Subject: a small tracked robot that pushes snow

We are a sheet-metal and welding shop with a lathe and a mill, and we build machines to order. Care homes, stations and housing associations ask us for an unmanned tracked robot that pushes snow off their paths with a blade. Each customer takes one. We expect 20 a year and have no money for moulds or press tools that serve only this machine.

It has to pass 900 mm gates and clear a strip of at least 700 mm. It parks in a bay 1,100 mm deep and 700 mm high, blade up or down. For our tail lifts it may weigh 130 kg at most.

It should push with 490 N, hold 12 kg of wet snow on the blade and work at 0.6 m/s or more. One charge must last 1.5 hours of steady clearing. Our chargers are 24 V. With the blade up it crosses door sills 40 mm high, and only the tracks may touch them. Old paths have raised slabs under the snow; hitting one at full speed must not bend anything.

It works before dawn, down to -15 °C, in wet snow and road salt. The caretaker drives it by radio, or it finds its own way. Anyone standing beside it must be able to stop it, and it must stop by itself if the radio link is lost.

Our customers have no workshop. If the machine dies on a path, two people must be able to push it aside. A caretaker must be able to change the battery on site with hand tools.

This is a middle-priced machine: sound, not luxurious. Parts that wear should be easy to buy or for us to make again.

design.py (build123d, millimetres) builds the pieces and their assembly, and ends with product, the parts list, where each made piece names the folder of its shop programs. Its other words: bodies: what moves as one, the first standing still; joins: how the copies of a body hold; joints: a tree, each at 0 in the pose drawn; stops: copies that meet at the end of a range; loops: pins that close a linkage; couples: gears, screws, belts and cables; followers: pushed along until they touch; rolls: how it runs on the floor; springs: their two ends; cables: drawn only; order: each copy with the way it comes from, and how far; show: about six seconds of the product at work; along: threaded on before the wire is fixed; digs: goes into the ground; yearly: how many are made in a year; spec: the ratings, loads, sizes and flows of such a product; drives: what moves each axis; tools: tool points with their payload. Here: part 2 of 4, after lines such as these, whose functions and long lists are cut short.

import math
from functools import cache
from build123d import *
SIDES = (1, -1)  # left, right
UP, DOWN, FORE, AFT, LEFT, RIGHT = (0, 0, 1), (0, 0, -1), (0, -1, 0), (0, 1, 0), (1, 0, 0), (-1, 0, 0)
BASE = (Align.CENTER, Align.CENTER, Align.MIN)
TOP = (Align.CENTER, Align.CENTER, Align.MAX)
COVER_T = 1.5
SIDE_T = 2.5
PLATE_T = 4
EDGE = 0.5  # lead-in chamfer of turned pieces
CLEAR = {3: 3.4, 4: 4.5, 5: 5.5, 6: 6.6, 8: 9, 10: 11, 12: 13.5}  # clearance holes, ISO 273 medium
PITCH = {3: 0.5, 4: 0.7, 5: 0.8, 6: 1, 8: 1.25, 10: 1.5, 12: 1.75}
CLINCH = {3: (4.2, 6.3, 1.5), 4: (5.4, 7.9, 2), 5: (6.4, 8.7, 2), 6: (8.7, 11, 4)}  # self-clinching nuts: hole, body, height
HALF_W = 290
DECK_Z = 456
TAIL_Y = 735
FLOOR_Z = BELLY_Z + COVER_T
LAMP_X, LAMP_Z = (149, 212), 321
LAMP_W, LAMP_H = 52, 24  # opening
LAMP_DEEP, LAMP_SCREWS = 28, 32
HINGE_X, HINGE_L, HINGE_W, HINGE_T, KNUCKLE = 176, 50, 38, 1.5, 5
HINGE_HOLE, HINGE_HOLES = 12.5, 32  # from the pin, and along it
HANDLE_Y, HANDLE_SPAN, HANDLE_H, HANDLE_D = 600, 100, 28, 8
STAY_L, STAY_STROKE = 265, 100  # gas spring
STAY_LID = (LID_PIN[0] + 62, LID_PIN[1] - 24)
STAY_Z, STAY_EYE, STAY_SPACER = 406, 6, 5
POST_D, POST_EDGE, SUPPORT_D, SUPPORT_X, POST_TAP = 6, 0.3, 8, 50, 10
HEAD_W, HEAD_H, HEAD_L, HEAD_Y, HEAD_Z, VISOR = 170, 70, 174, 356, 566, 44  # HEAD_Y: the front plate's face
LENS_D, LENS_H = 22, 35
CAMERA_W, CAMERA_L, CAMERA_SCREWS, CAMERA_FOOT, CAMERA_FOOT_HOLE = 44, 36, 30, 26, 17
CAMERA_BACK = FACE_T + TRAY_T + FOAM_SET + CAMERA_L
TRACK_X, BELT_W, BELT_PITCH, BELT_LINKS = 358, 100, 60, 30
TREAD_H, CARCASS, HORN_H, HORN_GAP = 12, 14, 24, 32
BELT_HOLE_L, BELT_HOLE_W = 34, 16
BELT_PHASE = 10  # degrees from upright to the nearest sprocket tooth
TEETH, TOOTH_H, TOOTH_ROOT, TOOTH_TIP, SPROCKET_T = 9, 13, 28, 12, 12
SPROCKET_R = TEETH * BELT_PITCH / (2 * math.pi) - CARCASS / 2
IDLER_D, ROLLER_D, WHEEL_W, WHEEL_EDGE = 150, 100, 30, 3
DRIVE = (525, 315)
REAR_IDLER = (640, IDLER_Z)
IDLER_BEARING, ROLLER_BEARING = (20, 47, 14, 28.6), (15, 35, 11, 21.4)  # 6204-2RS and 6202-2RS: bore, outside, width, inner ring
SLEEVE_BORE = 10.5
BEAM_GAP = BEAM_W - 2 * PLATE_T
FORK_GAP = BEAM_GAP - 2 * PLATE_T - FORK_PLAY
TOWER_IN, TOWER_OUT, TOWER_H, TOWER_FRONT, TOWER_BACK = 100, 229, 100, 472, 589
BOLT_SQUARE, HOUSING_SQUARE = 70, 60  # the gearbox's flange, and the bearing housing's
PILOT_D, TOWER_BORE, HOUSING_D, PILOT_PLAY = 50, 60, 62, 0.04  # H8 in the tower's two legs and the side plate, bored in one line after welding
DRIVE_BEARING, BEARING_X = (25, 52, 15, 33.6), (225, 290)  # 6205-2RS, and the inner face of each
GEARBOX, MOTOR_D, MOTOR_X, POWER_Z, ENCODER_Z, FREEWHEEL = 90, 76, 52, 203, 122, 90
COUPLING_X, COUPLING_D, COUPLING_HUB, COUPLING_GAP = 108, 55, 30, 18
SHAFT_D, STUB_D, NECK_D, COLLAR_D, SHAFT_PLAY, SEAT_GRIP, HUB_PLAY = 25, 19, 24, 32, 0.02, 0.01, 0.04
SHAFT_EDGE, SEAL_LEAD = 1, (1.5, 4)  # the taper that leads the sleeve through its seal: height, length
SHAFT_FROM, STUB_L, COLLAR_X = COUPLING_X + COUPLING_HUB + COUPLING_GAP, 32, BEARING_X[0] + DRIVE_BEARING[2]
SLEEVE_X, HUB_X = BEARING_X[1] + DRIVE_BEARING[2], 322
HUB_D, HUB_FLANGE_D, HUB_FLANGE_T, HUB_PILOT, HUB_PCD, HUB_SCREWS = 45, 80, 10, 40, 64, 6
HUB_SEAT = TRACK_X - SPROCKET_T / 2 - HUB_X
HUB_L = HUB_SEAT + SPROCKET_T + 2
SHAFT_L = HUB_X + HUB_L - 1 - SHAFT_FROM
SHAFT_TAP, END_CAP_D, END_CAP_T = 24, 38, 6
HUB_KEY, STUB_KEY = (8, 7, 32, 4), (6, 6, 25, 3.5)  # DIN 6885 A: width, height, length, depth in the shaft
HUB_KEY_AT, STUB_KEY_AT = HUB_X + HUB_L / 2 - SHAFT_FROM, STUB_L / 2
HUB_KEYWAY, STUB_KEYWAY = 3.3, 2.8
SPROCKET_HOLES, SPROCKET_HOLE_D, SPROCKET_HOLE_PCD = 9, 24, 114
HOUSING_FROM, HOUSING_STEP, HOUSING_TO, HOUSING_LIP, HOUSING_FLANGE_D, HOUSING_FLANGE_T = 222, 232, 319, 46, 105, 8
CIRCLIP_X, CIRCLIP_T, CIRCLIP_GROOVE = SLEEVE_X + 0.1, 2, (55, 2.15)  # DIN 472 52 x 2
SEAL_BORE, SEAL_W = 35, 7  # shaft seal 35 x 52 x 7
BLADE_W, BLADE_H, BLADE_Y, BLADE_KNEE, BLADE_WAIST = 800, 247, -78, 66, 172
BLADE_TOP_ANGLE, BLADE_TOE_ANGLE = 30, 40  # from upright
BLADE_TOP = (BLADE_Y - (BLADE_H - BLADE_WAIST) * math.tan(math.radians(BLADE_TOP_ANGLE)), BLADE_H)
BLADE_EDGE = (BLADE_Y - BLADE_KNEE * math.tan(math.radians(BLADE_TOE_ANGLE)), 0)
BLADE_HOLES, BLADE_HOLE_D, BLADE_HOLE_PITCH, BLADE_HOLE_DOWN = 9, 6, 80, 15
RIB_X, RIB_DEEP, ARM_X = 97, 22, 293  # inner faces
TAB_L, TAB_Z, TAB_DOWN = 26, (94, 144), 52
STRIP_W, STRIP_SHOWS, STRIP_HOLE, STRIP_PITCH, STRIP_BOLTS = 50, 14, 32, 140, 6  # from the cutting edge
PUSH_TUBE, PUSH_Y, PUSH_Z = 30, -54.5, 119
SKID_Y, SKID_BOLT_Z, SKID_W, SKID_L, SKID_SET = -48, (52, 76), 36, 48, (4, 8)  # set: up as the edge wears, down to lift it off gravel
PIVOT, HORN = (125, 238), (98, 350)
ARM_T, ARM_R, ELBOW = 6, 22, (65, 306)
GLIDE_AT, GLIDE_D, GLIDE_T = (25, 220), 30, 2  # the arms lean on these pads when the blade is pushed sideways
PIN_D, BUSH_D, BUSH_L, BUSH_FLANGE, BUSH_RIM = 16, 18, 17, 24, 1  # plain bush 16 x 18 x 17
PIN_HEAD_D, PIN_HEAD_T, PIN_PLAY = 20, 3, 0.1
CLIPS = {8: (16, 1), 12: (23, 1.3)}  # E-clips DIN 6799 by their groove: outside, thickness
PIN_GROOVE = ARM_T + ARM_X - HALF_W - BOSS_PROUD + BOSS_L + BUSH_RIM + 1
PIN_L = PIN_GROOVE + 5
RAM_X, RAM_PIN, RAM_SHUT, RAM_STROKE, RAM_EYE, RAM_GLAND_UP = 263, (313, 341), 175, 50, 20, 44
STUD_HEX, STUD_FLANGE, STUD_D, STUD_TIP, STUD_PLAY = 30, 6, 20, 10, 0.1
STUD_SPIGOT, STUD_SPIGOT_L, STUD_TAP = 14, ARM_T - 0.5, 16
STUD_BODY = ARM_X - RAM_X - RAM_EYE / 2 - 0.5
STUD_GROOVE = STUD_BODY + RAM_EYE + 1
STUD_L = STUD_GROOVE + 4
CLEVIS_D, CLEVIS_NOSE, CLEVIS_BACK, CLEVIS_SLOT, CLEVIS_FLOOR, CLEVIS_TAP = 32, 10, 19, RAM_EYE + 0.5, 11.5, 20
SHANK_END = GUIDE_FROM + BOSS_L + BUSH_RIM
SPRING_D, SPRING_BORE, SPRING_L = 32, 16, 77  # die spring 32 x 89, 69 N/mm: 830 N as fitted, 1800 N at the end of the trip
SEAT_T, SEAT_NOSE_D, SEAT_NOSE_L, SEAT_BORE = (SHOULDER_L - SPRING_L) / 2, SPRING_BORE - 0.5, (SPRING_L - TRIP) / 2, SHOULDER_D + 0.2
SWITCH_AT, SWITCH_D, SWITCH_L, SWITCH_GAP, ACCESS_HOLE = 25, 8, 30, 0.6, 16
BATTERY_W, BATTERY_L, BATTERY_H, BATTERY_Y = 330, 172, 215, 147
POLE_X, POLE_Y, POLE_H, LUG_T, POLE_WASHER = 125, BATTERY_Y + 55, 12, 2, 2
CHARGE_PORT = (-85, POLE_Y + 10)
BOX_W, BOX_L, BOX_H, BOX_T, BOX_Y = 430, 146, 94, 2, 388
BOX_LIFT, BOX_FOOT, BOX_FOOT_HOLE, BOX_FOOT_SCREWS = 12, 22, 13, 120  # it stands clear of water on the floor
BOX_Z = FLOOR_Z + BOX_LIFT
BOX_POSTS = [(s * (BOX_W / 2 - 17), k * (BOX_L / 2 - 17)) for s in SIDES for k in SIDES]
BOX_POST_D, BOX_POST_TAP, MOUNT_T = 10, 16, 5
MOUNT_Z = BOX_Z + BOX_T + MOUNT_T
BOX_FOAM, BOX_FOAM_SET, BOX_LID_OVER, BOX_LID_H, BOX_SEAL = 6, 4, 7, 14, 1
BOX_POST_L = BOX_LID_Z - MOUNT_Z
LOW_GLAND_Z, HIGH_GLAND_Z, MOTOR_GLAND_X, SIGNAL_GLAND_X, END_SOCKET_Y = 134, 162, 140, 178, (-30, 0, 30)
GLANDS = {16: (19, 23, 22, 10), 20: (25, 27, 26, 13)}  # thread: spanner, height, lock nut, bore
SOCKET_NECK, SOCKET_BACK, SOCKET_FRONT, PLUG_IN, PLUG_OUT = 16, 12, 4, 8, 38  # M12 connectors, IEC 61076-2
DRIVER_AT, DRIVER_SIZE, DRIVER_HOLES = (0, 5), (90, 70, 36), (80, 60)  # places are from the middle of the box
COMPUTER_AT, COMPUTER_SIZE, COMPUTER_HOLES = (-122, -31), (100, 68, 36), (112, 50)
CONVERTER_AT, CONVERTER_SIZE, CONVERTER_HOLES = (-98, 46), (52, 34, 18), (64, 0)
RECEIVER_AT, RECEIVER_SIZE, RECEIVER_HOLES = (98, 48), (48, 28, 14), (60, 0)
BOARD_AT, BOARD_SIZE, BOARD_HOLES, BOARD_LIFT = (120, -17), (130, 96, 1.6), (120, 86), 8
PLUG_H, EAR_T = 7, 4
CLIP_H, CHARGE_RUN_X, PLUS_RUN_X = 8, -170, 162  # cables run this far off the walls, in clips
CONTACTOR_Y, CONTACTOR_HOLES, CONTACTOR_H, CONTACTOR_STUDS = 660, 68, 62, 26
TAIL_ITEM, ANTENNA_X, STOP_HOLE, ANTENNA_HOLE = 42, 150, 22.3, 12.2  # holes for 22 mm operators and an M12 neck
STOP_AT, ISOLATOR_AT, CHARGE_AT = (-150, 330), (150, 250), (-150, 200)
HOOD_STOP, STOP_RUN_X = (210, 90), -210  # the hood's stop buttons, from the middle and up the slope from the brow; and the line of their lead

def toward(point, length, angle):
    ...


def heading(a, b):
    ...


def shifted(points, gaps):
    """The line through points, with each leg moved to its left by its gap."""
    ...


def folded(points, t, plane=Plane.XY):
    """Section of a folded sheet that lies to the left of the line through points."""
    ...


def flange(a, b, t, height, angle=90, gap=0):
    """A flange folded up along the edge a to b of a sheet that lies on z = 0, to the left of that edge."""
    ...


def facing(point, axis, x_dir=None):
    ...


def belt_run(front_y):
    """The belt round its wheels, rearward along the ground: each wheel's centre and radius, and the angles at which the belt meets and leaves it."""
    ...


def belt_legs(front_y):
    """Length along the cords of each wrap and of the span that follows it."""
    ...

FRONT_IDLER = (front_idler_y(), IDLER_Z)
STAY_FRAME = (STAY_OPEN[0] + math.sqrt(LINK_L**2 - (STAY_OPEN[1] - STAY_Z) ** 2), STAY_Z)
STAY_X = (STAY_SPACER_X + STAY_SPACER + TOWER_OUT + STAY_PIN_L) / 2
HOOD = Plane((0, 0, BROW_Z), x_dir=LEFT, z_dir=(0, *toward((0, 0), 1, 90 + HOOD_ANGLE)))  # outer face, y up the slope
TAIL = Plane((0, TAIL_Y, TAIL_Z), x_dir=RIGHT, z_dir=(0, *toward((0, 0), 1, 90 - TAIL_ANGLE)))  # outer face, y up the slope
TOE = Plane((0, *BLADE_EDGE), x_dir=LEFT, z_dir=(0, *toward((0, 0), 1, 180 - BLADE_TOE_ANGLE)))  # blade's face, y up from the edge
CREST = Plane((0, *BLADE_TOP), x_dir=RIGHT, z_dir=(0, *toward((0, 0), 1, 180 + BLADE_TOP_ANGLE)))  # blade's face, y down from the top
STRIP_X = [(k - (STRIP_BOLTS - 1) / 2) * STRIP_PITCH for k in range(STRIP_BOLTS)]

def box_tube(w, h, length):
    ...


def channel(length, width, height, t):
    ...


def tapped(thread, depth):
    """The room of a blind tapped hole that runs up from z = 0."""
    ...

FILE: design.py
def axle_sleeve(bearing, gap):
    """Half an axle: two meet in the wheel's middle, and their flanges touch the inner rings only"""
    with BuildPart() as sleeve:
        Cylinder((bearing[0] + 5) / 2, (gap - WHEEL_W) / 2, align=BASE)
        Cylinder((bearing[0] + 0.01) / 2, gap / 2, align=BASE)  # k5
        Hole(SLEEVE_BORE / 2)
        ends = sleeve.edges().group_by(Axis.Z)
        chamfer(ends[0] + ends[-1], EDGE)
    return sleeve.part


def make_fork_sleeve():
    return axle_sleeve(IDLER_BEARING, FORK_GAP)


def make_idler_sleeve():
    return axle_sleeve(IDLER_BEARING, BEAM_GAP)


def make_roller_sleeve():
    return axle_sleeve(ROLLER_BEARING, BEAM_GAP)


def make_sprocket():
    """Its teeth enter the holes between the cores of a 60 mm pitch rubber track."""
    with BuildPart() as sprocket:
        with BuildSketch() as outline:
            Circle(SPROCKET_R)
            with PolarLocations(SPROCKET_R, TEETH):
                Polygon((-3, -TOOTH_ROOT / 2), (TOOTH_H, -TOOTH_TIP / 2), (TOOTH_H, TOOTH_TIP / 2), (-3, TOOTH_ROOT / 2), align=None)
            fillet(outline.vertices(), 3)
            Circle(HUB_PILOT / 2, mode=Mode.SUBTRACT)
            with PolarLocations(HUB_PCD / 2, HUB_SCREWS, 30):
                Circle(CLEAR[8] / 2, mode=Mode.SUBTRACT)
            with PolarLocations(SPROCKET_HOLE_PCD / 2, SPROCKET_HOLES):  # shed snow
                Circle(SPROCKET_HOLE_D / 2, mode=Mode.SUBTRACT)
        extrude(amount=SPROCKET_T)
    return sprocket.part


def make_sprocket_hub():
    """z = 0 bears on the seal sleeve"""
    with BuildPart() as hub:
        Cylinder(HUB_D / 2, HUB_SEAT, align=BASE)
        with Locations((0, 0, HUB_SEAT)):
            Cylinder(HUB_FLANGE_D / 2, HUB_FLANGE_T, align=TOP)
            Cylinder((HUB_PILOT - HUB_PLAY) / 2, HUB_L - HUB_SEAT, align=BASE)
        Hole(SHAFT_D / 2)  # H7
        ends = hub.edges().group_by(Axis.Z)
        chamfer(ends[0] + ends[-1] + hub.edges().filter_by(GeomType.CIRCLE).group_by(SortBy.RADIUS)[-1], EDGE)
        Box(SHAFT_D / 2 + HUB_KEYWAY, HUB_KEY[0], HUB_L, align=(Align.MIN, Align.CENTER, Align.MIN), mode=Mode.SUBTRACT)
        with PolarLocations(HUB_PCD / 2, HUB_SCREWS, 30):
            Hole(8 / 2)  # M8
    return hub.part


def make_drive_shaft():
    """z = 0 is the coupling's end"""
    with BuildPart() as shaft:
        Cylinder((STUB_D - SHAFT_PLAY) / 2, STUB_L, align=BASE)
        for start, end, d in ((SHAFT_FROM + STUB_L, HOUSING_FROM, NECK_D), (HOUSING_FROM, SLEEVE_X, SHAFT_D + SEAT_GRIP),  # k5
                              (COLLAR_X, BEARING_X[1], COLLAR_D), (SLEEVE_X, SHAFT_FROM + SHAFT_L, SHAFT_D - SHAFT_PLAY)):
            with Locations((0, 0, start - SHAFT_FROM)):
                Cylinder(d / 2, end - start, align=BASE)
        chamfer(shaft.edges().filter_by(GeomType.CIRCLE).group_by(Axis.Z)[2].sort_by(SortBy.RADIUS)[-1], EDGE)
        rims = shaft.edges().filter_by(GeomType.CIRCLE)
        chamfer(rims.group_by(Axis.Z)[0] + rims.group_by(Axis.Z)[-1], SHAFT_EDGE)
        for (width, _, length, depth), d, at in ((STUB_KEY, STUB_D, STUB_KEY_AT), (HUB_KEY, SHAFT_D, HUB_KEY_AT)):
            with BuildSketch(Plane((d / 2 - depth, 0, at), x_dir=UP, z_dir=LEFT)):
                SlotOverall(length, width)
            extrude(amount=depth, mode=Mode.SUBTRACT)
        with Locations(facing((0, 0, SHAFT_L), DOWN)):
            add(tapped(10, SHAFT_TAP), mode=Mode.SUBTRACT)
    return shaft.part


def make_end_cap():
    """Draws hub, seal sleeve and outer bearing against the shaft's collar"""
    with BuildPart() as cap:
        Cylinder(END_CAP_D / 2, END_CAP_T, align=BASE)
        Hole(CLEAR[10] / 2)
    return cap.part


def make_bearing_housing():
    """Both bearings and the seal lie in one bore, and its barrel is piloted in side plate and tower; z = 0 lies on the side plate"""
    inner, step, outer = (x - HALF_W for x in (HOUSING_FROM, HOUSING_STEP, HOUSING_TO))
    with BuildPart() as housing:
        with Locations((0, 0, outer)):
            Cylinder((TOWER_BORE - PILOT_PLAY) / 2, outer - inner, align=TOP)
            Cylinder((HOUSING_D - PILOT_PLAY) / 2, outer - step, align=TOP)
            Cylinder(DRIVE_BEARING[1] / 2, HOUSING_TO - BEARING_X[0], align=TOP, mode=Mode.SUBTRACT)  # H7
        with BuildSketch():
            Circle(HOUSING_FLANGE_D / 2)
            Circle(DRIVE_BEARING[1] / 2, mode=Mode.SUBTRACT)
        extrude(amount=HOUSING_FLANGE_T)
        Hole(HOUSING_LIP / 2)
        rims = housing.edges().filter_by(GeomType.CIRCLE)
        levels = rims.group_by(Axis.Z)
        chamfer(levels[-1] + rims.group_by(SortBy.RADIUS)[-1] + [levels[k].sort_by(SortBy.RADIUS)[-1] for k in (0, 2)], EDGE)
        with Locations((0, 0, CIRCLIP_X - HALF_W)):
            Cylinder(CIRCLIP_GROOVE[0] / 2, CIRCLIP_GROOVE[1], align=BASE, mode=Mode.SUBTRACT)
        with GridLocations(HOUSING_SQUARE, HOUSING_SQUARE, 2, 2):
            Hole(CLEAR[8] / 2)
    return housing.part


def make_seal_sleeve():
    """The seal's lip runs on it; z = 0 bears on the bearing's inner ring"""
    with BuildPart() as sleeve:
        with BuildSketch(Plane.XZ):
            Polygon((SHAFT_D / 2, 0), (SEAL_BORE / 2 - SEAL_LEAD[0], 0), (SEAL_BORE / 2, SEAL_LEAD[1]), (SEAL_BORE / 2, HUB_X - SLEEVE_X), (SHAFT_D / 2, HUB_X - SLEEVE_X), align=None)
        revolve(axis=Axis.Z)
        chamfer(sleeve.edges().filter_by(GeomType.CIRCLE).group_by(SortBy.RADIUS)[0], EDGE)
    return sleeve.part


# ---------------------------------------------------------------- Blade

BLADE_FACE = [BLADE_TOP, (BLADE_Y, BLADE_WAIST), (BLADE_Y, BLADE_KNEE), toward(BLADE_EDGE, STRIP_SHOWS, 90 - BLADE_TOE_ANGLE)]
BLADE_BACK = shifted(BLADE_FACE, [SIDE_T] * 3)
RIB_BACK = shifted(BLADE_FACE, [RIB_DEEP] * 3)
RIB_TOP = (BLADE_TOP[0] + RIB_DEEP / math.cos(math.radians(BLADE_TOP_ANGLE)), BLADE_H)
RIB_TOE = toward(BLADE_BACK[3], 10, 90 - BLADE_TOE_ANGLE)


def make_blade_skin():
    with BuildPart() as skin:
        extrude(folded(BLADE_FACE, SIDE_T, Plane.YZ), amount=BLADE_W / 2 - PLATE_T, both=True)
        ribs = [(s * (x + t / 2), t) for s in SIDES for x, t in ((RIB_X, PLATE_T), (ARM_X, ARM_T))]
        with BuildSketch(Plane.XZ.offset(-BLADE_Y)):
            for x, t in ribs:
                with Locations(*[(x, z) for z in TAB_Z]):
                    Rectangle(t + 0.3, TAB_L + 0.3)
        extrude(amount=-SIDE_T, mode=Mode.SUBTRACT)
        with BuildSketch(CREST):
            for x, t in ribs:
                with Locations((x, TAB_DOWN)):
                    Rectangle(t + 0.3, TAB_L + 3.5)
            with Locations((0, BLADE_HOLE_DOWN)):
                with GridLocations(BLADE_HOLE_PITCH, 0, BLADE_HOLES, 1):
                    Circle(BLADE_HOLE_D / 2)
        extrude(amount=-SIDE_T, mode=Mode.SUBTRACT)
        with BuildSketch(TOE):
            with Locations(*[(x, STRIP_HOLE) for x in STRIP_X]):
                Circle(CLEAR[8] / 2)
        extrude(amount=-SIDE_T, mode=Mode.SUBTRACT)
    return skin.part


def rib_outline(rear):
    """A plate that fits the blade's back, with tabs through the skin; rear is the rest of its outline, from below."""
    with BuildSketch() as outline:
        Polygon(RIB_TOP, toward(BLADE_BACK[0], 1.5, BLADE_TOP_ANGLE - 90), BLADE_BACK[1], BLADE_BACK[2], RIB_TOE, *rear, align=None)
        with Locations(*[(BLADE_Y, z) for z in TAB_Z]):
            Rectangle(2 * SIDE_T, TAB_L, align=(Align.MIN, Align.CENTER))
        with Locations(Location(toward(BLADE_TOP, TAB_DOWN, BLADE_TOP_ANGLE - 90), BLADE_TOP_ANGLE)):
            Rectangle(2 * SIDE_T, TAB_L, align=(Align.MIN, Align.CENTER))
    return outline.sketch


def make_blade_rib():
    rear = SKID_Y + SKID_W / 2
    with BuildPart() as rib:
        with BuildSketch():
            add(rib_outline([(RIB_TOE[0] + RIB_DEEP, RIB_TOE[1]), (rear, SKID_BOLT_Z[0] - 16), (rear, PUSH_Z + PUSH_TUBE / 2 + 8), RIB_BACK[1]]))
            with Locations((PUSH_Y, PUSH_Z)):
                RectangleRounded(PUSH_TUBE + 0.4, PUSH_TUBE + 0.4, 3, mode=Mode.SUBTRACT)
            with Locations(*[(SKID_Y, z) for z in SKID_BOLT_Z]):
                Circle(CLEAR[8] / 2, mode=Mode.SUBTRACT)
        extrude(amount=PLATE_T)
    return rib.part


def make_blade_arm():
    """Outer rib, push arm and actuator horn in one plate, thick enough for the twist of an actuator that pulls beside its plane."""
    under = heading(PIVOT, RIB_BACK[2]) + math.degrees(math.acos(ARM_R / math.dist(PIVOT, RIB_BACK[2])))
    back = heading(PIVOT, HORN) - 90
    over = heading(HORN, ELBOW) - math.degrees(math.acos(ARM_R / math.dist(HORN, ELBOW)))
    rear = [(RIB_TOE[0] + RIB_DEEP, RIB_TOE[1]), RIB_BACK[2], toward(PIVOT, ARM_R, under), toward(PIVOT, ARM_R, back), toward(HORN, ARM_R, back), toward(HORN, ARM_R, over), ELBOW, RIB_BACK[1]]
    with BuildPart() as arm:
        with BuildSketch():
            add(rib_outline(rear))
            for spot, hole in ((PIVOT, PIN_D), (HORN, STUD_SPIGOT)):
                with Locations(spot):
                    Circle(ARM_R)
                    Circle(hole / 2, mode=Mode.SUBTRACT)  # H8
        extrude(amount=ARM_T)
    return arm.part


def make_blade_end():
    with BuildPart() as end:
        with BuildSketch() as outline:
            heel = (BLADE_EDGE[0] + RIB_DEEP / math.cos(math.radians(BLADE_TOE_ANGLE)) - 14, 0)
            Polygon((BLADE_TOP[0] - 2, BLADE_H + 2), (BLADE_EDGE[0] - 8, 0), heel, RIB_BACK[2], RIB_BACK[1], (RIB_TOP[0], BLADE_H + 2), align=None)
            fillet(outline.vertices(), 2)
        extrude(amount=PLATE_T)
    return end.part


def make_push_beam():
    return box_tube(PUSH_TUBE, PUSH_TUBE, 2 * ARM_X)


def make_wear_strip():
    """y runs up from the cutting edge"""
    with BuildPart() as strip:
        with BuildSketch():
            with Locations((0, STRIP_W / 2)):
                RectangleRounded(BLADE_W - 2 * PLATE_T - 8, STRIP_W, 2)
            with Locations(*[(x, STRIP_HOLE) for x in STRIP_X]):
                Circle(CLEAR[8] / 2, mode=Mode.SUBTRACT)
        extrude(amount=PLATE_T)
    return strip.part


def make_skid():
    """A shoe with turned-up toes; its slotted leg's outer face lies on x = 0"""
    near, far, half = 2 * PLATE_T, 2 * PLATE_T + 40, SKID_L / 2
    low, high = SKID_BOLT_Z[0] - SKID_SET[0], SKID_BOLT_Z[1] + SKID_SET[1]
    with BuildPart() as skid:
        with BuildSketch():
            Polygon((near, -half), (far, -half), (far, half), (near, half), align=None)
        extrude(amount=PLATE_T)
        add(flange((near, SKID_W / 2), (near, -SKID_W / 2), PLATE_T, high + 12))
        add(flange((near, -half), (far, -half), PLATE_T, 22, 30))
        add(flange((far, half), (near, half), PLATE_T, 22, 30))
        with BuildSketch(Plane.YZ):
            with Locations((0, (low + high) / 2)):
                SlotCenterToCenter(high - low, CLEAR[8], rotation=90)
        extrude(amount=PLATE_T, mode=Mode.SUBTRACT)
    return skid.part


def clip_groove(groove, at):
    """The room that the groove for an E-clip takes, from z = at upward."""
    with BuildPart() as room:
        with BuildSketch(Plane.XY.offset(at)):
            Circle(groove)
            Circle(groove / 2, mode=Mode.SUBTRACT)
        extrude(amount=CLIPS[groove][1] + 0.05)
    return room.part


def make_pivot_pin():
    """Goes in from outside through the arm and both bushes; its flat head lies on the arm at z = 0."""
    with BuildPart() as pin:
        Cylinder(PIN_HEAD_D / 2, PIN_HEAD_T, align=TOP)
        Cylinder((PIN_D - PIN_PLAY) / 2, PIN_L, align=BASE)
        ends = pin.edges().group_by(Axis.Z)
        chamfer(ends[0] + ends[-1], SHAFT_EDGE)
        add(clip_groove(12, PIN_GROOVE), mode=Mode.SUBTRACT)
    return pin.part


def make_ram_stud():
    """Its spigot lies in the horn and its hexagon is bolted against it at z = 0; it reaches in through the window to the rod's eye."""
    with BuildPart() as stud:
        add(hexagon(STUD_HEX, STUD_FLANGE))
        Cylinder((STUD_SPIGOT - PILOT_PLAY) / 2, STUD_SPIGOT_L, align=TOP)
        Cylinder(STUD_D / 2, STUD_BODY, align=BASE)
        Cylinder((STUD_TIP - STUD_PLAY) / 2, STUD_L, align=BASE)
        ends = stud.edges().group_by(Axis.Z)
        chamfer(ends[0] + ends[-1], EDGE)
        add(clip_groove(8, STUD_GROOVE), mode=Mode.SUBTRACT)
        with Locations((0, 0, -STUD_SPIGOT_L)):
            add(tapped(10, STUD_TAP), mode=Mode.SUBTRACT)
    return stud.part


def make_ram_clevis():
    """Takes the actuator's rear eye on a pin along x; its shank slides in the guide. The actuator's keyed rod keeps it from turning"""
    with BuildPart() as clevis:
        with Locations((0, 0, -CLEVIS_NOSE)):
            Cylinder(CLEVIS_D / 2, CLEVIS_NOSE + CLEVIS_BACK, align=BASE)
        Cylinder((PIN_D - PIN_PLAY) / 2, SHANK_END, align=BASE)
        ends = clevis.edges().group_by(Axis.Z)
        chamfer(ends[0] + ends[-1], EDGE)
        with Locations((0, 0, CLEVIS_FLOOR)):
            Box(CLEVIS_SLOT, 2 * CLEVIS_D, CLEVIS_D, align=TOP, mode=Mode.SUBTRACT)
        with Locations(facing((0, 0, 0), LEFT)):
            Hole(STUD_TIP / 2)  # H8
        with Locations(facing((0, 0, SHANK_END), DOWN)):
            add(tapped(10, CLEVIS_TAP), mode=Mode.SUBTRACT)
    return clevis.part


def make_spring_seat():
    """One in each end of the trip spring; their noses meet before the spring is overloaded"""
    with BuildPart() as seat:
        Cylinder(SPRING_D / 2, SEAT_T, align=BASE)
        Cylinder(SEAT_NOSE_D / 2, SEAT_T + SEAT_NOSE_L, align=BASE)
        chamfer(seat.edges().group_by(Axis.Z)[-1], EDGE)
        Hole(SEAT_BORE / 2)
    return seat.part


# ---------------------------------------------------------------- Electronics box

LOW, HIGH = LOW_GLAND_Z - BOX_Z, HIGH_GLAND_Z - BOX_Z
BIG_GLANDS = [((s * MOTOR_GLAND_X, BOX_L / 2, LOW), AFT) for s in SIDES]  # the heavy leads are made up with the box and plug in at their far ends
SMALL_GLANDS = [((0, BOX_L / 2, LOW), AFT), ((0, -BOX_L / 2, LOW), FORE), ((SIGNAL_GLAND_X, BOX_L / 2, HIGH), AFT)]
TRACK_PORTS = [((s * SIGNAL_GLAND_X, BOX_L / 2, LOW), AFT) for s in SIDES]
(LAMP_PORT, LEFT_RAM_PORT, SWITCH_PORT), (CAMERA_PORT, RIGHT_RAM_PORT, SUPPLY_PORT) = ([((s * BOX_W / 2, y, HIGH), (s, 0, 0)) for y in END_SOCKET_Y] for s in SIDES)
PORTS = {"Signal": [*TRACK_PORTS, CAMERA_PORT], "Load": [LAMP_PORT, LEFT_RAM_PORT, RIGHT_RAM_PORT, SWITCH_PORT], "Supply": [SUPPLY_PORT]}


def pattern(at, spacing):
    """The two or four fixing holes of a unit."""
    return [(at[0] + a * spacing[0] / 2, at[1] + b * spacing[1] / 2) for a in SIDES for b in (SIDES if spacing[1] else (0,))]


UNIT_HOLES = pattern(DRIVER_AT, DRIVER_HOLES) + pattern(COMPUTER_AT, COMPUTER_HOLES) + pattern(CONVERTER_AT, CONVERTER_HOLES) + pattern(RECEIVER_AT, RECEIVER_HOLES)
BOARD_POSTS = pattern(BOARD_AT, BOARD_HOLES)


def make_electronics_box():
    """Bottom and long walls; the two ends are TIG welded on all round, so it is watertight."""
    with BuildPart() as box:
        add(channel(BOX_W - 2 * BOX_T, BOX_L, BOX_H, BOX_T))
        with Locations(*BOX_POSTS):
            Hole(5 / 2)  # for clinch studs M5
        for places, d in ((BIG_GLANDS, 20), (SMALL_GLANDS, 16), (TRACK_PORTS, SOCKET_NECK)):
            with Locations(*[facing(*place) for place in places]):
                Cylinder(d / 2 + 0.1, 2 * BOX_T, mode=Mode.SUBTRACT)
    return box.part


def make_box_end():
    """It runs on below the box into a foot; its outer face lies on x = 0 and the foot on z = 0."""
    with BuildPart() as end:
        extrude(folded([(-BOX_T, BOX_LIFT + BOX_H), (-BOX_T, 0), (BOX_FOOT, 0)], BOX_T, Plane.XZ), amount=BOX_L / 2, both=True)
        with Locations(*[(BOX_FOOT_HOLE, k * BOX_FOOT_SCREWS / 2) for k in SIDES]):
            Hole(CLEAR[5] / 2)
        with Locations(*[facing((0, y, HIGH_GLAND_Z - FLOOR_Z), LEFT) for y in END_SOCKET_Y]):
            Hole(SOCKET_NECK / 2 + 0.1)
    return end.part


def make_mounting_plate():
    """Carries the units and leads their heat into the box."""
    with BuildPart() as plate:
        with BuildSketch():
            RectangleRounded(BOX_W - 12, BOX_L - 10, 4)
            with Locations(*BOX_POSTS):
                Circle(CLEAR[5] / 2, mode=Mode.SUBTRACT)
            with Locations(*UNIT_HOLES, *BOARD_POSTS):
                Circle(3 / 2, mode=Mode.SUBTRACT)  # M3
        extrude(amount=MOUNT_T)
    return plate.part


def make_box_post():
    """Screwed on to a stud by its hexagon, it clamps the mounting plate and takes a lid screw."""
    with BuildPart() as post:
        add(hexagon(BOX_POST_D, BOX_POST_L))
        with Locations(facing((0, 0, 0), UP), facing((0, 0, BOX_POST_L), DOWN)):
            add(tapped(5, BOX_POST_TAP), mode=Mode.SUBTRACT)
    return post.part


def make_box_lid():
    """Its rim is folded, to press the gasket evenly and to shed water; the outer face lies on z = 0."""
    x, y = BOX_W / 2 + BOX_LID_OVER - 2 * BOX_T, BOX_L / 2 + BOX_LID_OVER - 2 * BOX_T
    corners = [(-x, -y), (x, -y), (x, y), (-x, y)]
    with BuildPart() as lid:
        with BuildSketch():
            Polygon(*corners, align=None)
            with Locations(*BOX_POSTS):
                Circle(CLEAR[5] / 2, mode=Mode.SUBTRACT)
        extrude(amount=BOX_T)
        for a, b in zip(corners, corners[1:] + corners[:1]):
            add(flange(a, b, BOX_T, BOX_LID_H, gap=1))
    return lid.part


def make_box_gasket():
    with BuildPart() as gasket:
        with BuildSketch():
            RectangleRounded(BOX_W + 6, BOX_L + 6, 3)
            RectangleRounded(BOX_W - 14, BOX_L - 14, 3, mode=Mode.SUBTRACT)
        extrude(amount=BOX_FOAM)
    return gasket.part


def make_controller_board():
    with BuildPart() as board:
        with BuildSketch():
            Rectangle(*BOARD_SIZE[:2])
            with GridLocations(*BOARD_HOLES, 2, 2):
                Circle(3.2 / 2, mode=Mode.SUBTRACT)
        extrude(amount=BOARD_SIZE[2])
    return board.part


# ---------------------------------------------------------------- Bought units

def belt_places(first):
    """A place on the belt's running surface for each link, from `first` pitches past the sprocket's top tooth: x across, y along, z outward."""
    run, legs, places = belt_run(FRONT_IDLER[0]), belt_legs(FRONT_IDLER[0]), []
    start = sum(legs[0]) + (SPROCKET_R + CARCASS / 2) * math.radians(90 + BELT_PHASE - run[1][2] % 360)
    for link in range(BELT_LINKS):
        s = (start + (link + first) * BELT_PITCH) % (BELT_LINKS * BELT_PITCH)
        for (centre, radius, on, off), (wrap, span) in zip(run, legs):
            if 0 <= s < wrap + span:
                angle = on + (off - on) * min(s / wrap, 1)
                spot = toward(toward(centre, radius, angle), max(s - wrap, 0), angle + 90)
                places.append(facing((0, *spot), (0, *toward((0, 0), 1, angle)), LEFT))
            s -= wrap + span
    return places


def belt_loop(out):
    """All that lies inside the belt, to `out` beyond its running surface."""
    run = belt_run(FRONT_IDLER[0])
    with BuildSketch(Plane.YZ) as loop:
        with BuildLine():
            for (centre, radius, on, off), (onward, next_radius, _, _) in zip(run, run[1:] + run[:1]):
                CenterArc(centre, radius + out, on, off - on)
                Line(toward(centre, radius + out, off), toward(onward, next_radius + out, off))
        make_face()
    return loop.sketch


@cache
def make_track_belt():
    edge, sunk = BELT_W / 2 - 3, 4
    with BuildPart() as link:  # a notched block, a stepped block half a pitch on, and two guide horns
        with BuildSketch(Plane.XY.offset(CARCASS - sunk)):
            Polygon((12, -13), (edge, -13), (edge, 13), (38, 13), (38, 7), (33, 7), (33, 13), (26, 13), (26, 7), (21, 7), (21, 13), (12, 13), align=None)
        extrude(amount=TREAD_H + 2 * sunk)
    with BuildPart() as stepped:
        with BuildSketch(Plane.XY.offset(CARCASS - sunk)):
            Polygon((-edge, 0), (-40, 0), (-37, -14), (-21, -14), (-18, 0), (-10, 0), (-10, 13), (-24, 13), (-26, 2), (-32, 2), (-34, 13), (-edge, 13), align=None)
        extrude(amount=TREAD_H + 2 * sunk)
    with BuildPart() as horn:
        for plane, root, tip, mode in ((Plane.YZ, 18, 5, Mode.ADD), (Plane.XZ, 7, 3, Mode.INTERSECT)):
            with BuildSketch(plane):
                Polygon((-tip, -HORN_H), (tip, -HORN_H), (root, 1), (-root, 1), align=None)
            extrude(amount=20, both=True, mode=mode)
    with BuildPart() as belt:
        extrude(belt_loop(CARCASS), amount=BELT_W / 2, both=True)
        extrude(belt_loop(0), amount=BELT_W / 2, both=True, mode=Mode.SUBTRACT)
        with Locations(*belt_places(0)):
            Box(BELT_HOLE_W, BELT_HOLE_L, 3 * CARCASS, mode=Mode.SUBTRACT)
            add(stepped.part)
        with Locations(*belt_places(0.5)):
            add(link.part)
            with GridLocations(HORN_GAP + 14, 0, 2, 1):
                add(horn.part)
        extrude(belt_loop(CARCASS + TREAD_H), amount=BELT_W, both=True, mode=Mode.INTERSECT)
    return belt.part


def make_gearmotor():
    """Right-angle gearbox, motor, brake and encoder; the flange lies on z = 0 and the motor hangs toward -x"""
    middle = MOTOR_X - TOWER_IN
    with BuildPart() as unit:
        Box(GEARBOX, GEARBOX, GEARBOX - 2, align=TOP)
        fillet(unit.edges().filter_by(Axis.Z), 8)
        Cylinder((PILOT_D - PILOT_PLAY) / 2, PLATE_T - 0.5, align=BASE)
        for start, length, d in ((GEARBOX / 2, 10, MOTOR_D + 4), (GEARBOX / 2 + 10, 105, MOTOR_D), (GEARBOX / 2 + 115, 28, MOTOR_D + 2), (GEARBOX / 2 + 143, 26, MOTOR_D - 4)):
            with Locations(facing((-start, 0, middle), RIGHT)):
                Cylinder(d / 2, length, align=BASE)
        for z, d in ((POWER_Z, 22), (ENCODER_Z, 14)):  # keyed sockets
            with Locations((z - DRIVE[1], 0, -1)):
                Cylinder(d / 2, 16, align=TOP)
        with Locations((0, 0, PLATE_T)):
            Hole(SHAFT_D / 2 + 0.03, 64)
        with GridLocations(BOLT_SQUARE, BOLT_SQUARE, 2, 2):
            Cylinder(8 / 2, 18, align=TOP, mode=Mode.SUBTRACT)  # M8
        with Locations(facing((GEARBOX / 2, 0, middle), LEFT)):
            Cylinder(4.03, 10, align=TOP, mode=Mode.SUBTRACT)  # for the freewheel lever
    return unit.part


def make_freewheel_lever():
    """On top of the gearbox, under the lid: a quarter turn takes the output out of gear, so that the robot can be pushed or towed"""
    with BuildPart() as lever:
        with BuildSketch(Plane.XY.offset(8)):
            with Locations((0, -18)):
                SlotCenterToCenter(36, 14, rotation=90)
        extrude(amount=6)
        Cylinder(7, 8, align=BASE)
        Cylinder(4, 9.9, align=TOP)
    return lever.part


def make_gearmotor_shaft():
    with BuildPart() as shaft:
        with Locations((0, 0, COUPLING_X - TOWER_IN)):
            Cylinder(SHAFT_D / 2, COUPLING_X - TOWER_IN + 59.9, align=TOP)
            Cylinder(STUB_D / 2 - 0.01, COUPLING_HUB, align=BASE)
            chamfer(shaft.edges().group_by(Axis.Z)[-1], 1)
        with Locations(facing((STUB_D / 2 - STUB_KEY[3], 0, COUPLING_X - TOWER_IN + COUPLING_HUB / 2), LEFT, UP)):
            add(parallel_key(STUB_KEY))
    return shaft.part


def parallel_key(size):
    with BuildPart() as key:
        with BuildSketch():
            SlotOverall(size[2], size[0])
        extrude(amount=size[1])
        chamfer(key.edges().group_by(Axis.Z)[0] + key.edges().group_by(Axis.Z)[-1], 0.3)
    return key.part


def coupling_jaws(first, width, count):
    """Sectors of the coupling's ring, `width` degrees each."""
    with BuildSketch() as jaws:
        with PolarLocations(0, count, first):
            Polygon((0, 0), toward((0, 0), COUPLING_D, -width / 2), toward((0, 0), COUPLING_D, width / 2), align=None)
        Circle(COUPLING_D / 2, mode=Mode.INTERSECT)
        Circle(17, mode=Mode.SUBTRACT)
    return jaws.sketch


def make_coupling_hub():
    with BuildPart() as hub:
        Cylinder(COUPLING_D / 2, COUPLING_HUB, align=BASE)
        extrude(Plane.XY.offset(COUPLING_HUB) * coupling_jaws(22.5, 25, 4), amount=COUPLING_GAP - 2)
        Hole(STUB_D / 2)
        Box(STUB_D / 2 + STUB_KEYWAY, STUB_KEY[0], COUPLING_HUB, align=(Align.MIN, Align.CENTER, Align.MIN), mode=Mode.SUBTRACT)
        with Locations(facing((0, 0, COUPLING_HUB / 2), LEFT)):
            Cylinder(5 / 2, COUPLING_D, align=BASE, mode=Mode.SUBTRACT)  # M5, over the key
    return hub.part


def make_coupling_spider():
    with BuildPart() as spider:
        with BuildSketch():
            Circle(COUPLING_D / 2)
            Circle(13.5, mode=Mode.SUBTRACT)
            add(coupling_jaws(22.5, 25, 8), mode=Mode.SUBTRACT)
        extrude(amount=COUPLING_GAP)
    return spider.part

def make_circlip():
    with BuildPart() as clip:
        with BuildSketch():
            Circle(CIRCLIP_GROOVE[0] / 2)
            with Locations((0, -1)):
                Circle(CIRCLIP_GROOVE[0] / 2 - 3.8, mode=Mode.SUBTRACT)
            with Locations((0, -23.5)):
                RectangleRounded(18, 5, 1)
            Rectangle(7.6, CIRCLIP_GROOVE[0], align=(Align.CENTER, Align.MAX), mode=Mode.SUBTRACT)
            with Locations(*[(s * 6.3, -23.5) for s in SIDES]):
                Circle(1.25, mode=Mode.SUBTRACT)  # for the pliers
        extrude(amount=CIRCLIP_T)
    return clip.part


def make_shaft_seal():
    r, out = SEAL_BORE / 2, DRIVE_BEARING[1] / 2
    with BuildPart() as seal:
        with BuildSketch(Plane.XZ):
            Polygon((r + 1.5, 0), (out - 0.5, 0), (out, 0.7), (out, SEAL_W - 0.7), (out - 0.5, SEAL_W), (out - 2, SEAL_W), (out - 2, 2), (r + 2.2, 2), (r + 2.4, 6.6), (r + 1.6, 6.6), (r, 5), (r + 1.4, 2), align=None)
        revolve(axis=Axis.Z)
    return seal.part


@cache
def ring(bore, outside, height):
    with BuildPart() as part:
        Cylinder(outside / 2, height, align=BASE)
        Hole(bore / 2)
    return part.part


def bearing_inner(size):
    return ring(size[0], size[3], size[2])


def bearing_outer(size):
    return ring(size[3] + 0.1, size[1], size[2])


def make_plain_bush():
    with BuildPart() as bush:
        Cylinder(BUSH_D / 2, BUSH_L - BUSH_RIM, align=TOP)
        chamfer(bush.edges().group_by(Axis.Z)[0], EDGE)
        Cylinder(BUSH_FLANGE / 2, BUSH_RIM, align=BASE)
        Hole(PIN_D / 2)
    return bush.part


def make_ram_pin():
    """Its head lies on the clevis at z = 0"""
    with BuildPart() as pin:
        Cylinder(7, 2.5, align=TOP)
        Cylinder((STUD_TIP - STUD_PLAY) / 2, CLEVIS_D + 4, align=BASE)
        ends = pin.edges().group_by(Axis.Z)
        chamfer(ends[0] + ends[-1], EDGE)
        add(clip_groove(8, CLEVIS_D + 0.3), mode=Mode.SUBTRACT)
    return pin.part


def make_ground_switch():
    """Its face lies on z = 0; the clevis slides before it when the ground carries the blade"""
    with BuildPart() as switch:
        Cylinder(SWITCH_D / 2, SWITCH_L, align=BASE)
        chamfer(switch.edges().group_by(Axis.Z)[0], POST_EDGE)
    return switch.part


def make_glide_pad():
    with BuildPart() as pad:
        Cylinder(GLIDE_D / 2, GLIDE_T, align=BASE)
        fillet(pad.edges().group_by(Axis.Z)[-1], 1.5)
    return pad.part


def make_ram_case():
    """Linear actuator about its rear pin: the rod points to +z, the motor lies at -x."""
    low, gear, off, top = 14, 30, 38, RAM_SHUT - 17
    with BuildPart() as case:
        with BuildSketch(Plane.XY.offset(low)):
            with Locations((-off / 2, 0)):
                SlotCenterToCenter(off, 44)
        extrude(amount=gear)
        fillet(case.edges().group_by(Axis.Z)[0] + case.edges().group_by(Axis.Z)[-1], 2.5)
        with Locations((-off, 0, low + gear)):
            Cylinder(19, 85, align=BASE)
        fillet(case.edges().group_by(Axis.Z)[-1], 4)
        with Locations((0, 0, low + gear)):
            Cylinder(16.5, top - low - gear, align=BASE)
        with Locations((0, 0, top)):
            Cylinder(18, 14, align=TOP)  # end cap with the wiper
        Box(RAM_EYE, RAM_EYE, low, align=BASE)
        with Locations((-RAM_GLAND_UP, 0, low)):
            Cylinder(5, 10, align=TOP)  # cable gland
        with Locations(facing((0, 0, 0), AFT)):
            Cylinder(RAM_EYE / 2, RAM_EYE)
            Hole(STUD_TIP / 2 + 0.1)
        with Locations((0, 0, low + gear - 2)):
            Cylinder(RAM_EYE / 2 + 0.05, top, align=BASE, mode=Mode.SUBTRACT)
    return case.part


def make_ram_rod():
    """About its front pin."""
    with BuildPart() as rod:
        with Locations((0, 0, RAM_EYE / 2)):
            Cylinder(RAM_EYE / 2, RAM_SHUT + RAM_EYE / 2 - 44, align=TOP)
        chamfer(rod.edges().group_by(Axis.Z)[-1], 2)
        with Locations(facing((0, 0, 0), AFT)):
            Hole(STUD_TIP / 2 + 0.1)
    return rod.part


def stay_eye(way):
    with BuildPart() as eye:
        with BuildSketch():
            Circle(7.5)
            with Locations((way * 8, 0)):
                Rectangle(16, 9)
            Circle(8.1 / 2, mode=Mode.SUBTRACT)
        extrude(amount=STAY_EYE / 2, both=True)
    return eye.part


def make_stay_tube():
    with BuildPart() as tube:
        add(stay_eye(1))
        with Locations(facing((16, 0, 0), LEFT)):
            Cylinder(7.5, 130, align=BASE)
        with Locations(facing((22, 0, 0), LEFT)):
            Cylinder(6.05, 114, align=BASE, mode=Mode.SUBTRACT)
            Cylinder(3.05, 130, align=BASE, mode=Mode.SUBTRACT)
    return tube.part


def make_stay_rod():
    with BuildPart() as rod:
        add(stay_eye(-1))
        with Locations(facing((-16, 0, 0), RIGHT)):
            Cylinder(3, STAY_L - 152, align=BASE)
        with Locations(facing((136 - STAY_L, 0, 0), RIGHT)):
            Cylinder(6, 8, align=BASE)  # piston
    return rod.part


def hinge_leaf(side, knuckles):
    """About the pin, which runs along x; the leaf's back lies half a knuckle below it."""
    pitch, back = HINGE_L / 5, -KNUCKLE / 2
    with BuildPart() as leaf:
        with Locations((0, side * (HINGE_W / 2 + KNUCKLE / 2 + 0.3) / 2, back)):
            Box(HINGE_L, HINGE_W / 2 - KNUCKLE / 2 - 0.3, HINGE_T, align=BASE)
        for k in knuckles:
            with Locations(((k - 2) * pitch, side * KNUCKLE / 3, back)):
                Box(pitch - 0.1, 2 * KNUCKLE / 3, HINGE_T, align=BASE)
            with Locations(facing(((k - 2) * pitch, 0, 0), LEFT)):
                Cylinder(KNUCKLE / 2, pitch - 0.1)
        with Locations(*[(s * HINGE_HOLES / 2, side * HINGE_HOLE, back + HINGE_T) for s in SIDES]):
            CounterSinkHole(3.8 / 2, 6.72 / 2, counter_sink_angle=90)
    return leaf.part


def make_hinge_fixed_leaf():
    with BuildPart() as leaf:
        add(hinge_leaf(-1, (0, 2, 4)))
        with Locations(facing((0, 0, 0), LEFT)):
            Cylinder(1.25, HINGE_L)
    return leaf.part


def make_hinge_moving_leaf():
    with BuildPart() as leaf:
        add(hinge_leaf(1, (1, 3)))
        with Locations(facing((0, 0, 0), LEFT)):
            Hole(1.28)
    return leaf.part


def make_star_knob():
    with BuildPart() as knob:
        with BuildSketch(Plane.XY.offset(10)) as star:
            Circle(16)
            with PolarLocations(18, 7):
                Circle(4.8, mode=Mode.SUBTRACT)
            fillet(star.vertices(), 2)
        extrude(amount=8)
        fillet(knob.edges().group_by(Axis.Z)[-1], 1.5)
        Cylinder(7, 10, align=BASE)
    return knob.part


def make_star_knob_stud():
    with BuildPart() as stud:
        Cylinder(3, 12, align=TOP)
        chamfer(stud.edges().group_by(Axis.Z)[0], 0.6)
    return stud.part


def make_handle():
    half, top = HANDLE_SPAN / 2, HANDLE_H - HANDLE_D / 2
    with BuildPart() as handle:
        with BuildLine(Plane.XZ):
            FilletPolyline((-half, 0), (-half, top), (half, top), (half, 0), radius=12)
        with BuildSketch():
            with Locations((-half, 0)):
                Circle(HANDLE_D / 2)
        sweep()
        with GridLocations(HANDLE_SPAN, 0, 2, 1):
            Cylinder(4 / 2, 10, align=BASE, mode=Mode.SUBTRACT)  # M4
    return handle.part


def grommet(hole, bore, t):
    with BuildPart() as part:
        with Locations((0, 0, 1), (0, 0, -t - 1)):
            Cylinder(hole / 2 + 1.5, 2)
        fillet(part.edges().filter_by(GeomType.CIRCLE), 0.8)
        Cylinder(hole / 2, t, align=TOP)
        if bore:
            Hole(bore / 2)
    return part.part


def make_lamp():
    """Its back lies on z = 0."""
    with BuildPart() as lamp:
        with BuildSketch():
            RectangleRounded(LAMP_W - 0.6, LAMP_H - 0.6, 3)
        extrude(amount=LAMP_DEEP - 2)
        Cylinder(4, 8, align=TOP)  # keyed socket
        with GridLocations(LAMP_SCREWS, 0, 2, 1):
            Cylinder(4 / 2, 10, align=BASE, mode=Mode.SUBTRACT)  # M4
    return lamp.part


def make_lamp_lens():
    with BuildPart() as lens:
        with BuildSketch(Plane.XY.offset(LAMP_DEEP - 2)):
            RectangleRounded(LAMP_W - 0.6, LAMP_H - 0.6, 3)
        extrude(amount=5)
        fillet(lens.edges().group_by(Axis.Z)[-1], 1.2)
    return lens.part


def make_camera():
    """Its back lies on z = 0."""
    with BuildPart() as camera:
        with BuildSketch():
            RectangleRounded(CAMERA_W, CAMERA_W, 4)
        extrude(amount=CAMERA_L)
        Cylinder(LENS_D / 2, CAMERA_BACK + 1, align=BASE)
        with Locations((0, 0, CAMERA_BACK + 1)):
            Cylinder(LENS_D / 2 - 3, 1, align=TOP, mode=Mode.SUBTRACT)  # heated window
        Cylinder(6, 10, align=TOP)  # M12 socket
        with GridLocations(CAMERA_SCREWS, 0, 2, 1):
            Cylinder(3 / 2, 8, align=BASE, mode=Mode.SUBTRACT)  # M3
    return camera.part


def make_battery():
    with BuildPart() as battery:
        Box(BATTERY_W, BATTERY_L, BATTERY_H, align=BASE)
        fillet(battery.edges(), 5)
        with Locations(*[(s * POLE_X, POLE_Y - BATTERY_Y, BATTERY_H) for s in SIDES]):
            Cylinder(10, POLE_H, align=BASE)
        with Locations(*[(s * POLE_X, POLE_Y - BATTERY_Y, BATTERY_H + POLE_H) for s in SIDES]):
            Cylinder(8 / 2, 16, align=TOP, mode=Mode.SUBTRACT)  # M8
        with Locations((CHARGE_PORT[0], CHARGE_PORT[1] - BATTERY_Y, BATTERY_H)):
            Cylinder(9, POLE_H, align=BASE)  # charge port
    return battery.part


def make_cable_lug():
    with BuildPart() as lug:
        with BuildSketch():
            with Locations((5, 0)):
                SlotCenterToCenter(10, 16)
            Circle(8.4 / 2, mode=Mode.SUBTRACT)
        extrude(amount=LUG_T)
        with Locations(facing((14, 0, 4), LEFT)):
            Cylinder(4.5, 14, align=BASE)
    return lug.part


def make_main_fuse():
    """A fuse block that bolts on to the plus pole"""
    with BuildPart() as fuse:
        with BuildSketch():
            with Locations((10, 0)):
                SlotCenterToCenter(20, 20)
            Circle(8.4 / 2, mode=Mode.SUBTRACT)
        extrude(amount=LUG_T)
        with Locations((32, 0, 0)):
            Box(28, 22, 20, align=BASE)
    return fuse.part


def make_pole_boot():
    """Pushed on to the pole bolt's head, which stands on z = 0; open toward the lug"""
    with BuildPart() as boot:
        with Locations((0, 0, -10)):
            Cylinder(13, 18, align=BASE)
        fillet(boot.edges().group_by(Axis.Z)[-1], 4)
        Cylinder(10.5, 10, align=TOP, mode=Mode.SUBTRACT)
        Cylinder(7.2, HEXAGON[8][2], align=BASE, mode=Mode.SUBTRACT)
        with Locations((0, 0, -1)):
            Box(14, 21, 10, align=(Align.MIN, Align.CENTER, Align.MAX), mode=Mode.SUBTRACT)
    return boot.part


def eared_unit(size, holes, fins=0):
    """A housing on a base plate with fixing ears."""
    with BuildPart() as unit:
        with BuildSketch():
            RectangleRounded(holes[0] + 10, size[1], 3)
            with Locations(*pattern((0, 0), holes)):
                Circle(CLEAR[3] / 2, mode=Mode.SUBTRACT)
        extrude(amount=EAR_T)
        Box(*size, align=BASE)
        if fins:
            with Locations((0, 0, size[2])):
                with GridLocations(size[0] / (fins + 0.5), 0, fins, 1):
                    Box(size[0] / (2 * fins + 1), size[1], 5, align=TOP, mode=Mode.SUBTRACT)
    return unit.part


def make_motor_driver():
    width, depth, height = DRIVER_SIZE
    with BuildPart() as driver:
        add(eared_unit((width - 22, depth, height), DRIVER_HOLES, 7))
        with Locations((0, 12, 0)):
            Box(width, 24, height, align=BASE)  # motor terminals
    return driver.part


def make_contactor():
    with BuildPart() as contactor:
        with BuildSketch():
            SlotCenterToCenter(CONTACTOR_HOLES, 20)
            with GridLocations(CONTACTOR_HOLES, 0, 2, 1):
                Circle(CLEAR[5] / 2, mode=Mode.SUBTRACT)
        extrude(amount=EAR_T)
        Cylinder(26, CONTACTOR_H, align=BASE)
        with Locations((0, 0, CONTACTOR_H)):
            with GridLocations(0, CONTACTOR_STUDS, 1, 2):
                Box(16, 16, 16, align=BASE)  # main terminals under their boots
    return contactor.part


def panel_body(collar, collar_h, thread, deep):
    """What a panel unit shows in front of z = 0, and its threaded neck behind."""
    with BuildPart() as body:
        Cylinder(collar / 2, collar_h, align=BASE)
        fillet(body.edges().group_by(Axis.Z)[-1], min(collar_h / 3, 5))
        Cylinder(thread / 2, deep, align=TOP)
    return body.part


def make_stop_head():
    with BuildPart() as head:
        with Locations((0, 0, 20)):
            Cylinder(20, 19, align=BASE)
        fillet(head.edges().group_by(Axis.Z)[-1], 9)
        with Locations((0, 0, 11)):
            Cylinder(9, 9, align=BASE)
    return head.part


def make_switch_block():
    """Contacts that clip on to the neck of a 22 mm operator"""
    with BuildPart() as block:
        with Locations((0, 0, -13)):
            Box(29.5, 29.5, 6, align=TOP)
        with Locations((0, 0, -19)):
            Box(20, 38, 28, align=TOP)
    return block.part


def make_isolator():
    with BuildPart() as isolator:
        add(panel_body(44, 10, 22, 13))
        with Locations((0, 0, 10)):
            Box(10, 46, 16, align=BASE)
        fillet(isolator.edges().group_by(Axis.Z)[-1], 3)
    return isolator.part


def make_isolator_block():
    with BuildPart() as block:
        with Locations((0, 0, -13)):
            Box(50, 50, 36, align=TOP)
        fillet(block.edges().filter_by(Axis.Z), 6)
    return block.part


def make_cable_clip():
    """Stuck on at z = 0; the cable runs along x"""
    with BuildPart() as clip:
        with BuildSketch():
            RectangleRounded(20, 20, 3)
        extrude(amount=2.5)
        with BuildSketch(Plane.YZ):
            with Locations((0, CLIP_H)):
                Circle(6.3)
                Circle(4.8, mode=Mode.SUBTRACT)
                Rectangle(4, 7, align=(Align.CENTER, Align.MIN), mode=Mode.SUBTRACT)
        extrude(amount=5, both=True)
    return clip.part


@cache
def make_box_socket():
    """Its flange seals on the wall at z = 0"""
    with BuildPart() as socket:
        add(hexagon(19, SOCKET_FRONT))
        Cylinder(SOCKET_NECK / 2, SOCKET_BACK, align=TOP)
        with Locations((0, 0, SOCKET_FRONT)):
            Cylinder(12 / 2, PLUG_IN + 1, align=TOP, mode=Mode.SUBTRACT)  # M12 x 1
    return socket.part


@cache
def make_box_plug():
    """As it sits in its socket"""
    with BuildPart() as plug:
        with Locations((0, 0, SOCKET_FRONT)):
            Cylinder(12 / 2, PLUG_IN, align=TOP)  # M12 x 1
            Cylinder(7.5, 22, align=BASE)
        with Locations((0, 0, PLUG_OUT)):
            Cone(7, 5, PLUG_OUT - SOCKET_FRONT - 22, align=TOP)
    return plug.part


def gland(thread):
    spanner, height, _, bore = GLANDS[thread]
    with BuildPart() as part:
        with BuildSketch():
            RegularPolygon(spanner / 2, 6, major_radius=False)
        extrude(amount=6)
        Cylinder(spanner / 2, height, align=BASE)
        fillet(part.edges().group_by(Axis.Z)[-1], 3.5)
        Cylinder(thread / 2, 8, align=TOP)
        Hole(bore / 2)
    return part.part


# ---------------------------------------------------------------- Fasteners

HEXAGON = {5: (8, 4.7, 3.5), 6: (10, 5.2, 4), 8: (13, 6.8, 5.3), 10: (16, 8.4, 6.4), 12: (18, 10.8, 7.5)}  # across flats, nut, bolt head
SOCKET = {3: (5.5, 2.5), 4: (7, 3), 5: (8.5, 4), 6: (10, 5), 8: (13, 6), 10: (16, 8)}  # cap head, key
BUTTON = {3: (5.7, 1.65, 2), 4: (7.6, 2.2, 2.5), 5: (9.5, 2.75, 3), 6: (10.5, 3.3, 4), 8: (14, 4.4, 5)}  # head, height, key
SHOULDER = {12: (10, 16, 7.9, 3, 18, 8, 4.9)}  # thread and its length, neck and its length, head and its height, socket depth
NYLON_TOP = {5: 1.5, 8: 2.4, 10: 3}
WASHER = {4: (4.3, 9, 0.8), 6: (6.4, 12, 1.6), 8: (8.4, 16, 1.6), 10: (10.5, 20, 2)}  # bore, outside, thickness
STAY_WASHER, FORK_WASHER = (5.3, 15, 1), (10.5, 25, 4)  # ISO 7093 M5 and DIN 7349 M10


@cache
def hexagon(across, height, bore=0):
    with BuildPart() as part:
        with BuildSketch():
            RegularPolygon(across / 2, 6, major_radius=False)
            if bore:
                Circle(bore / 2, mode=Mode.SUBTRACT)
        extrude(amount=height)
    return part.part


def screw(head, d, length, top=0, key=0, depth=0):
    with BuildPart() as part:
        Cylinder(d / 2, length, align=TOP)
        chamfer(part.edges().group_by(Axis.Z)[0], min(0.12 * d, 0.6))
        if head:
            add(head)
        if key:
            with Locations((0, 0, top - depth)):
                add(hexagon(key, depth), mode=Mode.SUBTRACT)
    return part.part


@cache
def hex_bolt(d, length):
    return screw(hexagon(HEXAGON[d][0], HEXAGON[d][2]), d, length)


@cache
def cap_screw(d, length):
    with BuildPart() as head:
        Cylinder(SOCKET[d][0] / 2, d, align=BASE)
    return screw(head.part, d, length, d, SOCKET[d][1], 0.55 * d)


@cache
def button_screw(d, length):
    wide, high, key = BUTTON[d]
    with BuildPart() as head:
        with BuildSketch(Plane.XZ):
            with BuildLine():
                Polyline((0.62 * key, high), (0, high), (0, 0), (wide / 2, 0), (wide / 2, 0.15 * high))
                RadiusArc((wide / 2, 0.15 * high), (0.62 * key, high), -0.6 * wide)
            make_face()
        revolve(axis=Axis.Z)
    return screw(head.part, d, length, high, key, 0.6 * high)


def countersunk_screw(d, length):
    with BuildPart() as head:
        Cone(d / 2, 1.12 * d, 0.62 * d, align=TOP)
    return screw(head.part, d, length, 0, BUTTON[d][2], 0.4 * d)


def set_screw(d, length):
    return screw(None, d, length, 0, d / 2, 0.4 * length)


@cache
def tapping_screw(d, length, head_d, head_h):
    with BuildPart() as head:
        Cylinder(head_d / 2, head_h, align=BASE)
        fillet(head.edges().group_by(Axis.Z)[-1], head_h / 2)
    return screw(head.part, d, length, head_h, 0.7 * d, head_h / 2)


def shoulder_screw(shoulder, length):
    """ISO 7379; the shoulder's end lies on z = 0."""
    d, thread, neck, neck_l, head, head_h, socket = SHOULDER[shoulder]
    with BuildPart() as part:
        with Locations((0, 0, length)):
            Cylinder(head / 2, head_h, align=BASE)
            chamfer(part.edges().group_by(Axis.Z)[-1], 0.04 * head)
            Cylinder(0.47 * shoulder, 2, align=TOP)  # grinding relief
        with Locations((0, 0, length + head_h - socket)):
            add(hexagon(shoulder / 2, socket), mode=Mode.SUBTRACT)
        Cylinder(shoulder / 2, length - 2, align=BASE)
        chamfer(part.edges().group_by(Axis.Z)[0], 0.03 * shoulder)
        Cylinder(neck / 2, neck_l, align=TOP)
        with Locations((0, 0, -neck_l)):
            Cylinder(d / 2, thread - neck_l, align=TOP)
        chamfer(part.edges().group_by(Axis.Z)[0], 0.6 * PITCH[d])
    return part.part


def plain_nut(d):
    return hexagon(*HEXAGON[d][:2], d)


@cache
def lock_nut(d):
    across, height, _ = HEXAGON[d]
    with BuildPart() as nut:
        add(hexagon(across, height))
        with Locations((0, 0, height)):
            Cone(0.47 * across, 0.4 * across, NYLON_TOP[d], align=BASE)
        Hole(d / 2)
    return nut.part


@cache
def clinch_nut(d):
    shank, body, height = CLINCH[d]
    with BuildPart() as nut:
        Cylinder(body / 2, height, align=BASE)
        Cylinder(shank / 2, 0.9, align=TOP)
        Hole(d / 2)
    return nut.part


def blind_rivet(grip):
    with BuildPart() as rivet:
        with BuildSketch(Plane.XZ):
            with BuildLine():
                Polyline((4.2, 0.5), (4.2, 0), (2, 0), (2, -grip), (2.9, -grip), (2.9, -grip - 2), (2.1, -grip - 4), (0, -grip - 4), (0, 1.3))
                RadiusArc((0, 1.3), (4.2, 0.5), 12)
            make_face()
        revolve(axis=Axis.Z)
    return rivet.part


def e_clip(groove):
    outside, t = CLIPS[groove]
    with BuildPart() as clip:
        add(ring(groove, outside, t))
        Box(0.82 * groove, outside, 2 * t, align=(Align.CENTER, Align.MIN, Align.CENTER), mode=Mode.SUBTRACT)
    return clip.part


def clinch_stud(d, length):
    with BuildPart() as stud:
        Cylinder(d / 2, length, align=BASE)
        chamfer(stud.edges().group_by(Axis.Z)[-1], 0.6)
    return stud.part


def standoff():
    with BuildPart() as post:
        add(hexagon(5.5, BOARD_LIFT))
        Cylinder(3 / 2, 4, align=TOP)
        with Locations((0, 0, BOARD_LIFT)):
            Cylinder(3 / 2, 6, align=TOP, mode=Mode.SUBTRACT)
    return post.part


# ---------------------------------------------------------------- Places

def outward(s, x, spot, clock=UP):
    """On side s, x from the middle plane, with z pointing away from it."""
    return facing((s * x, *spot), (s, 0, 0), clock)


def inward(s, x, spot, clock=UP):
    return facing((s * x, *spot), (-s, 0, 0), clock)


def upright(x):
    """For a plate drawn in the robot's y and z."""
    return Location(Plane.YZ.offset(x))


def hung(x, y, z):
    return facing((x, y, z), DOWN, LEFT)


def turned(s):
    """The right-hand copy of a piece that is not handed."""
    return Rot(0, 0, 90 - 90 * s)


def direction(angle):
    return (0, *toward((0, 0), 1, angle))


def on_ram(s, spot):
    return facing((s * RAM_X, *spot), direction(RAM_ANGLE), direction(RAM_ANGLE + 90))


def along_link(s, length):
    return s * RAM_X, *toward(RAM_PIN, length, RAM_ANGLE + 180)


def on_link(s, length, way=1):
    """So far aft of the actuator's rear pin, with z pointing aft, or forward if way is -1."""
    return facing(along_link(s, length), direction(RAM_ANGLE + 90 + 90 * way), LEFT)


def on_stay(spot):
    return facing((STAY_X, *spot), LEFT, direction(STAY_ANGLE))


TOOTH = direction(90 + BELT_PHASE)  # keys and set screws point this way
RAM_ANGLE, STAY_ANGLE = heading(RAM_PIN, HORN), heading(STAY_LID, STAY_FRAME)
ON_HOOD, ON_TAIL, ON_TOE = Location(HOOD), Location(TAIL), Location(TOE)
ON_LID, ON_HEAD, IN_BOX = Pos(0, 0, DECK_Z), Pos(0, HEAD_Y, HEAD_Z), Pos(0, BOX_Y, BOX_Z)
ON_MOUNT = Pos(0, BOX_Y, MOUNT_Z)
UNDER_COVER = -COVER_T - SIDE_T
LAMPS = [facing((s * x, COVER_T + LAMP_DEEP, LAMP_Z), FORE, LEFT) for s in SIDES for x in LAMP_X]
STOP_BUTTONS = [ON_TAIL * Pos(0, TAIL_ITEM), facing((STOP_AT[0], TAIL_Y, STOP_AT[1]), AFT, LEFT), *[ON_HOOD * Pos(s * HOOD_STOP[0], HOOD_STOP[1]) for s in SIDES]]
ISOLATOR, CHARGE_SOCKET = (facing((x, TAIL_Y, z), AFT, LEFT) for x, z in (ISOLATOR_AT, CHARGE_AT))
ANTENNA = ON_TAIL * Pos(-ANTENNA_X, TAIL_ITEM)
BEHIND_PANEL = hung(0, 0, -COVER_T)
AXLES = [(FRONT_IDLER, FORK_GAP), (REAR_IDLER, BEAM_GAP)]
STAY_PINS = [(STAY_LID, SIDE_T), (STAY_FRAME, PLATE_T)]  # and the sheet that each stands on
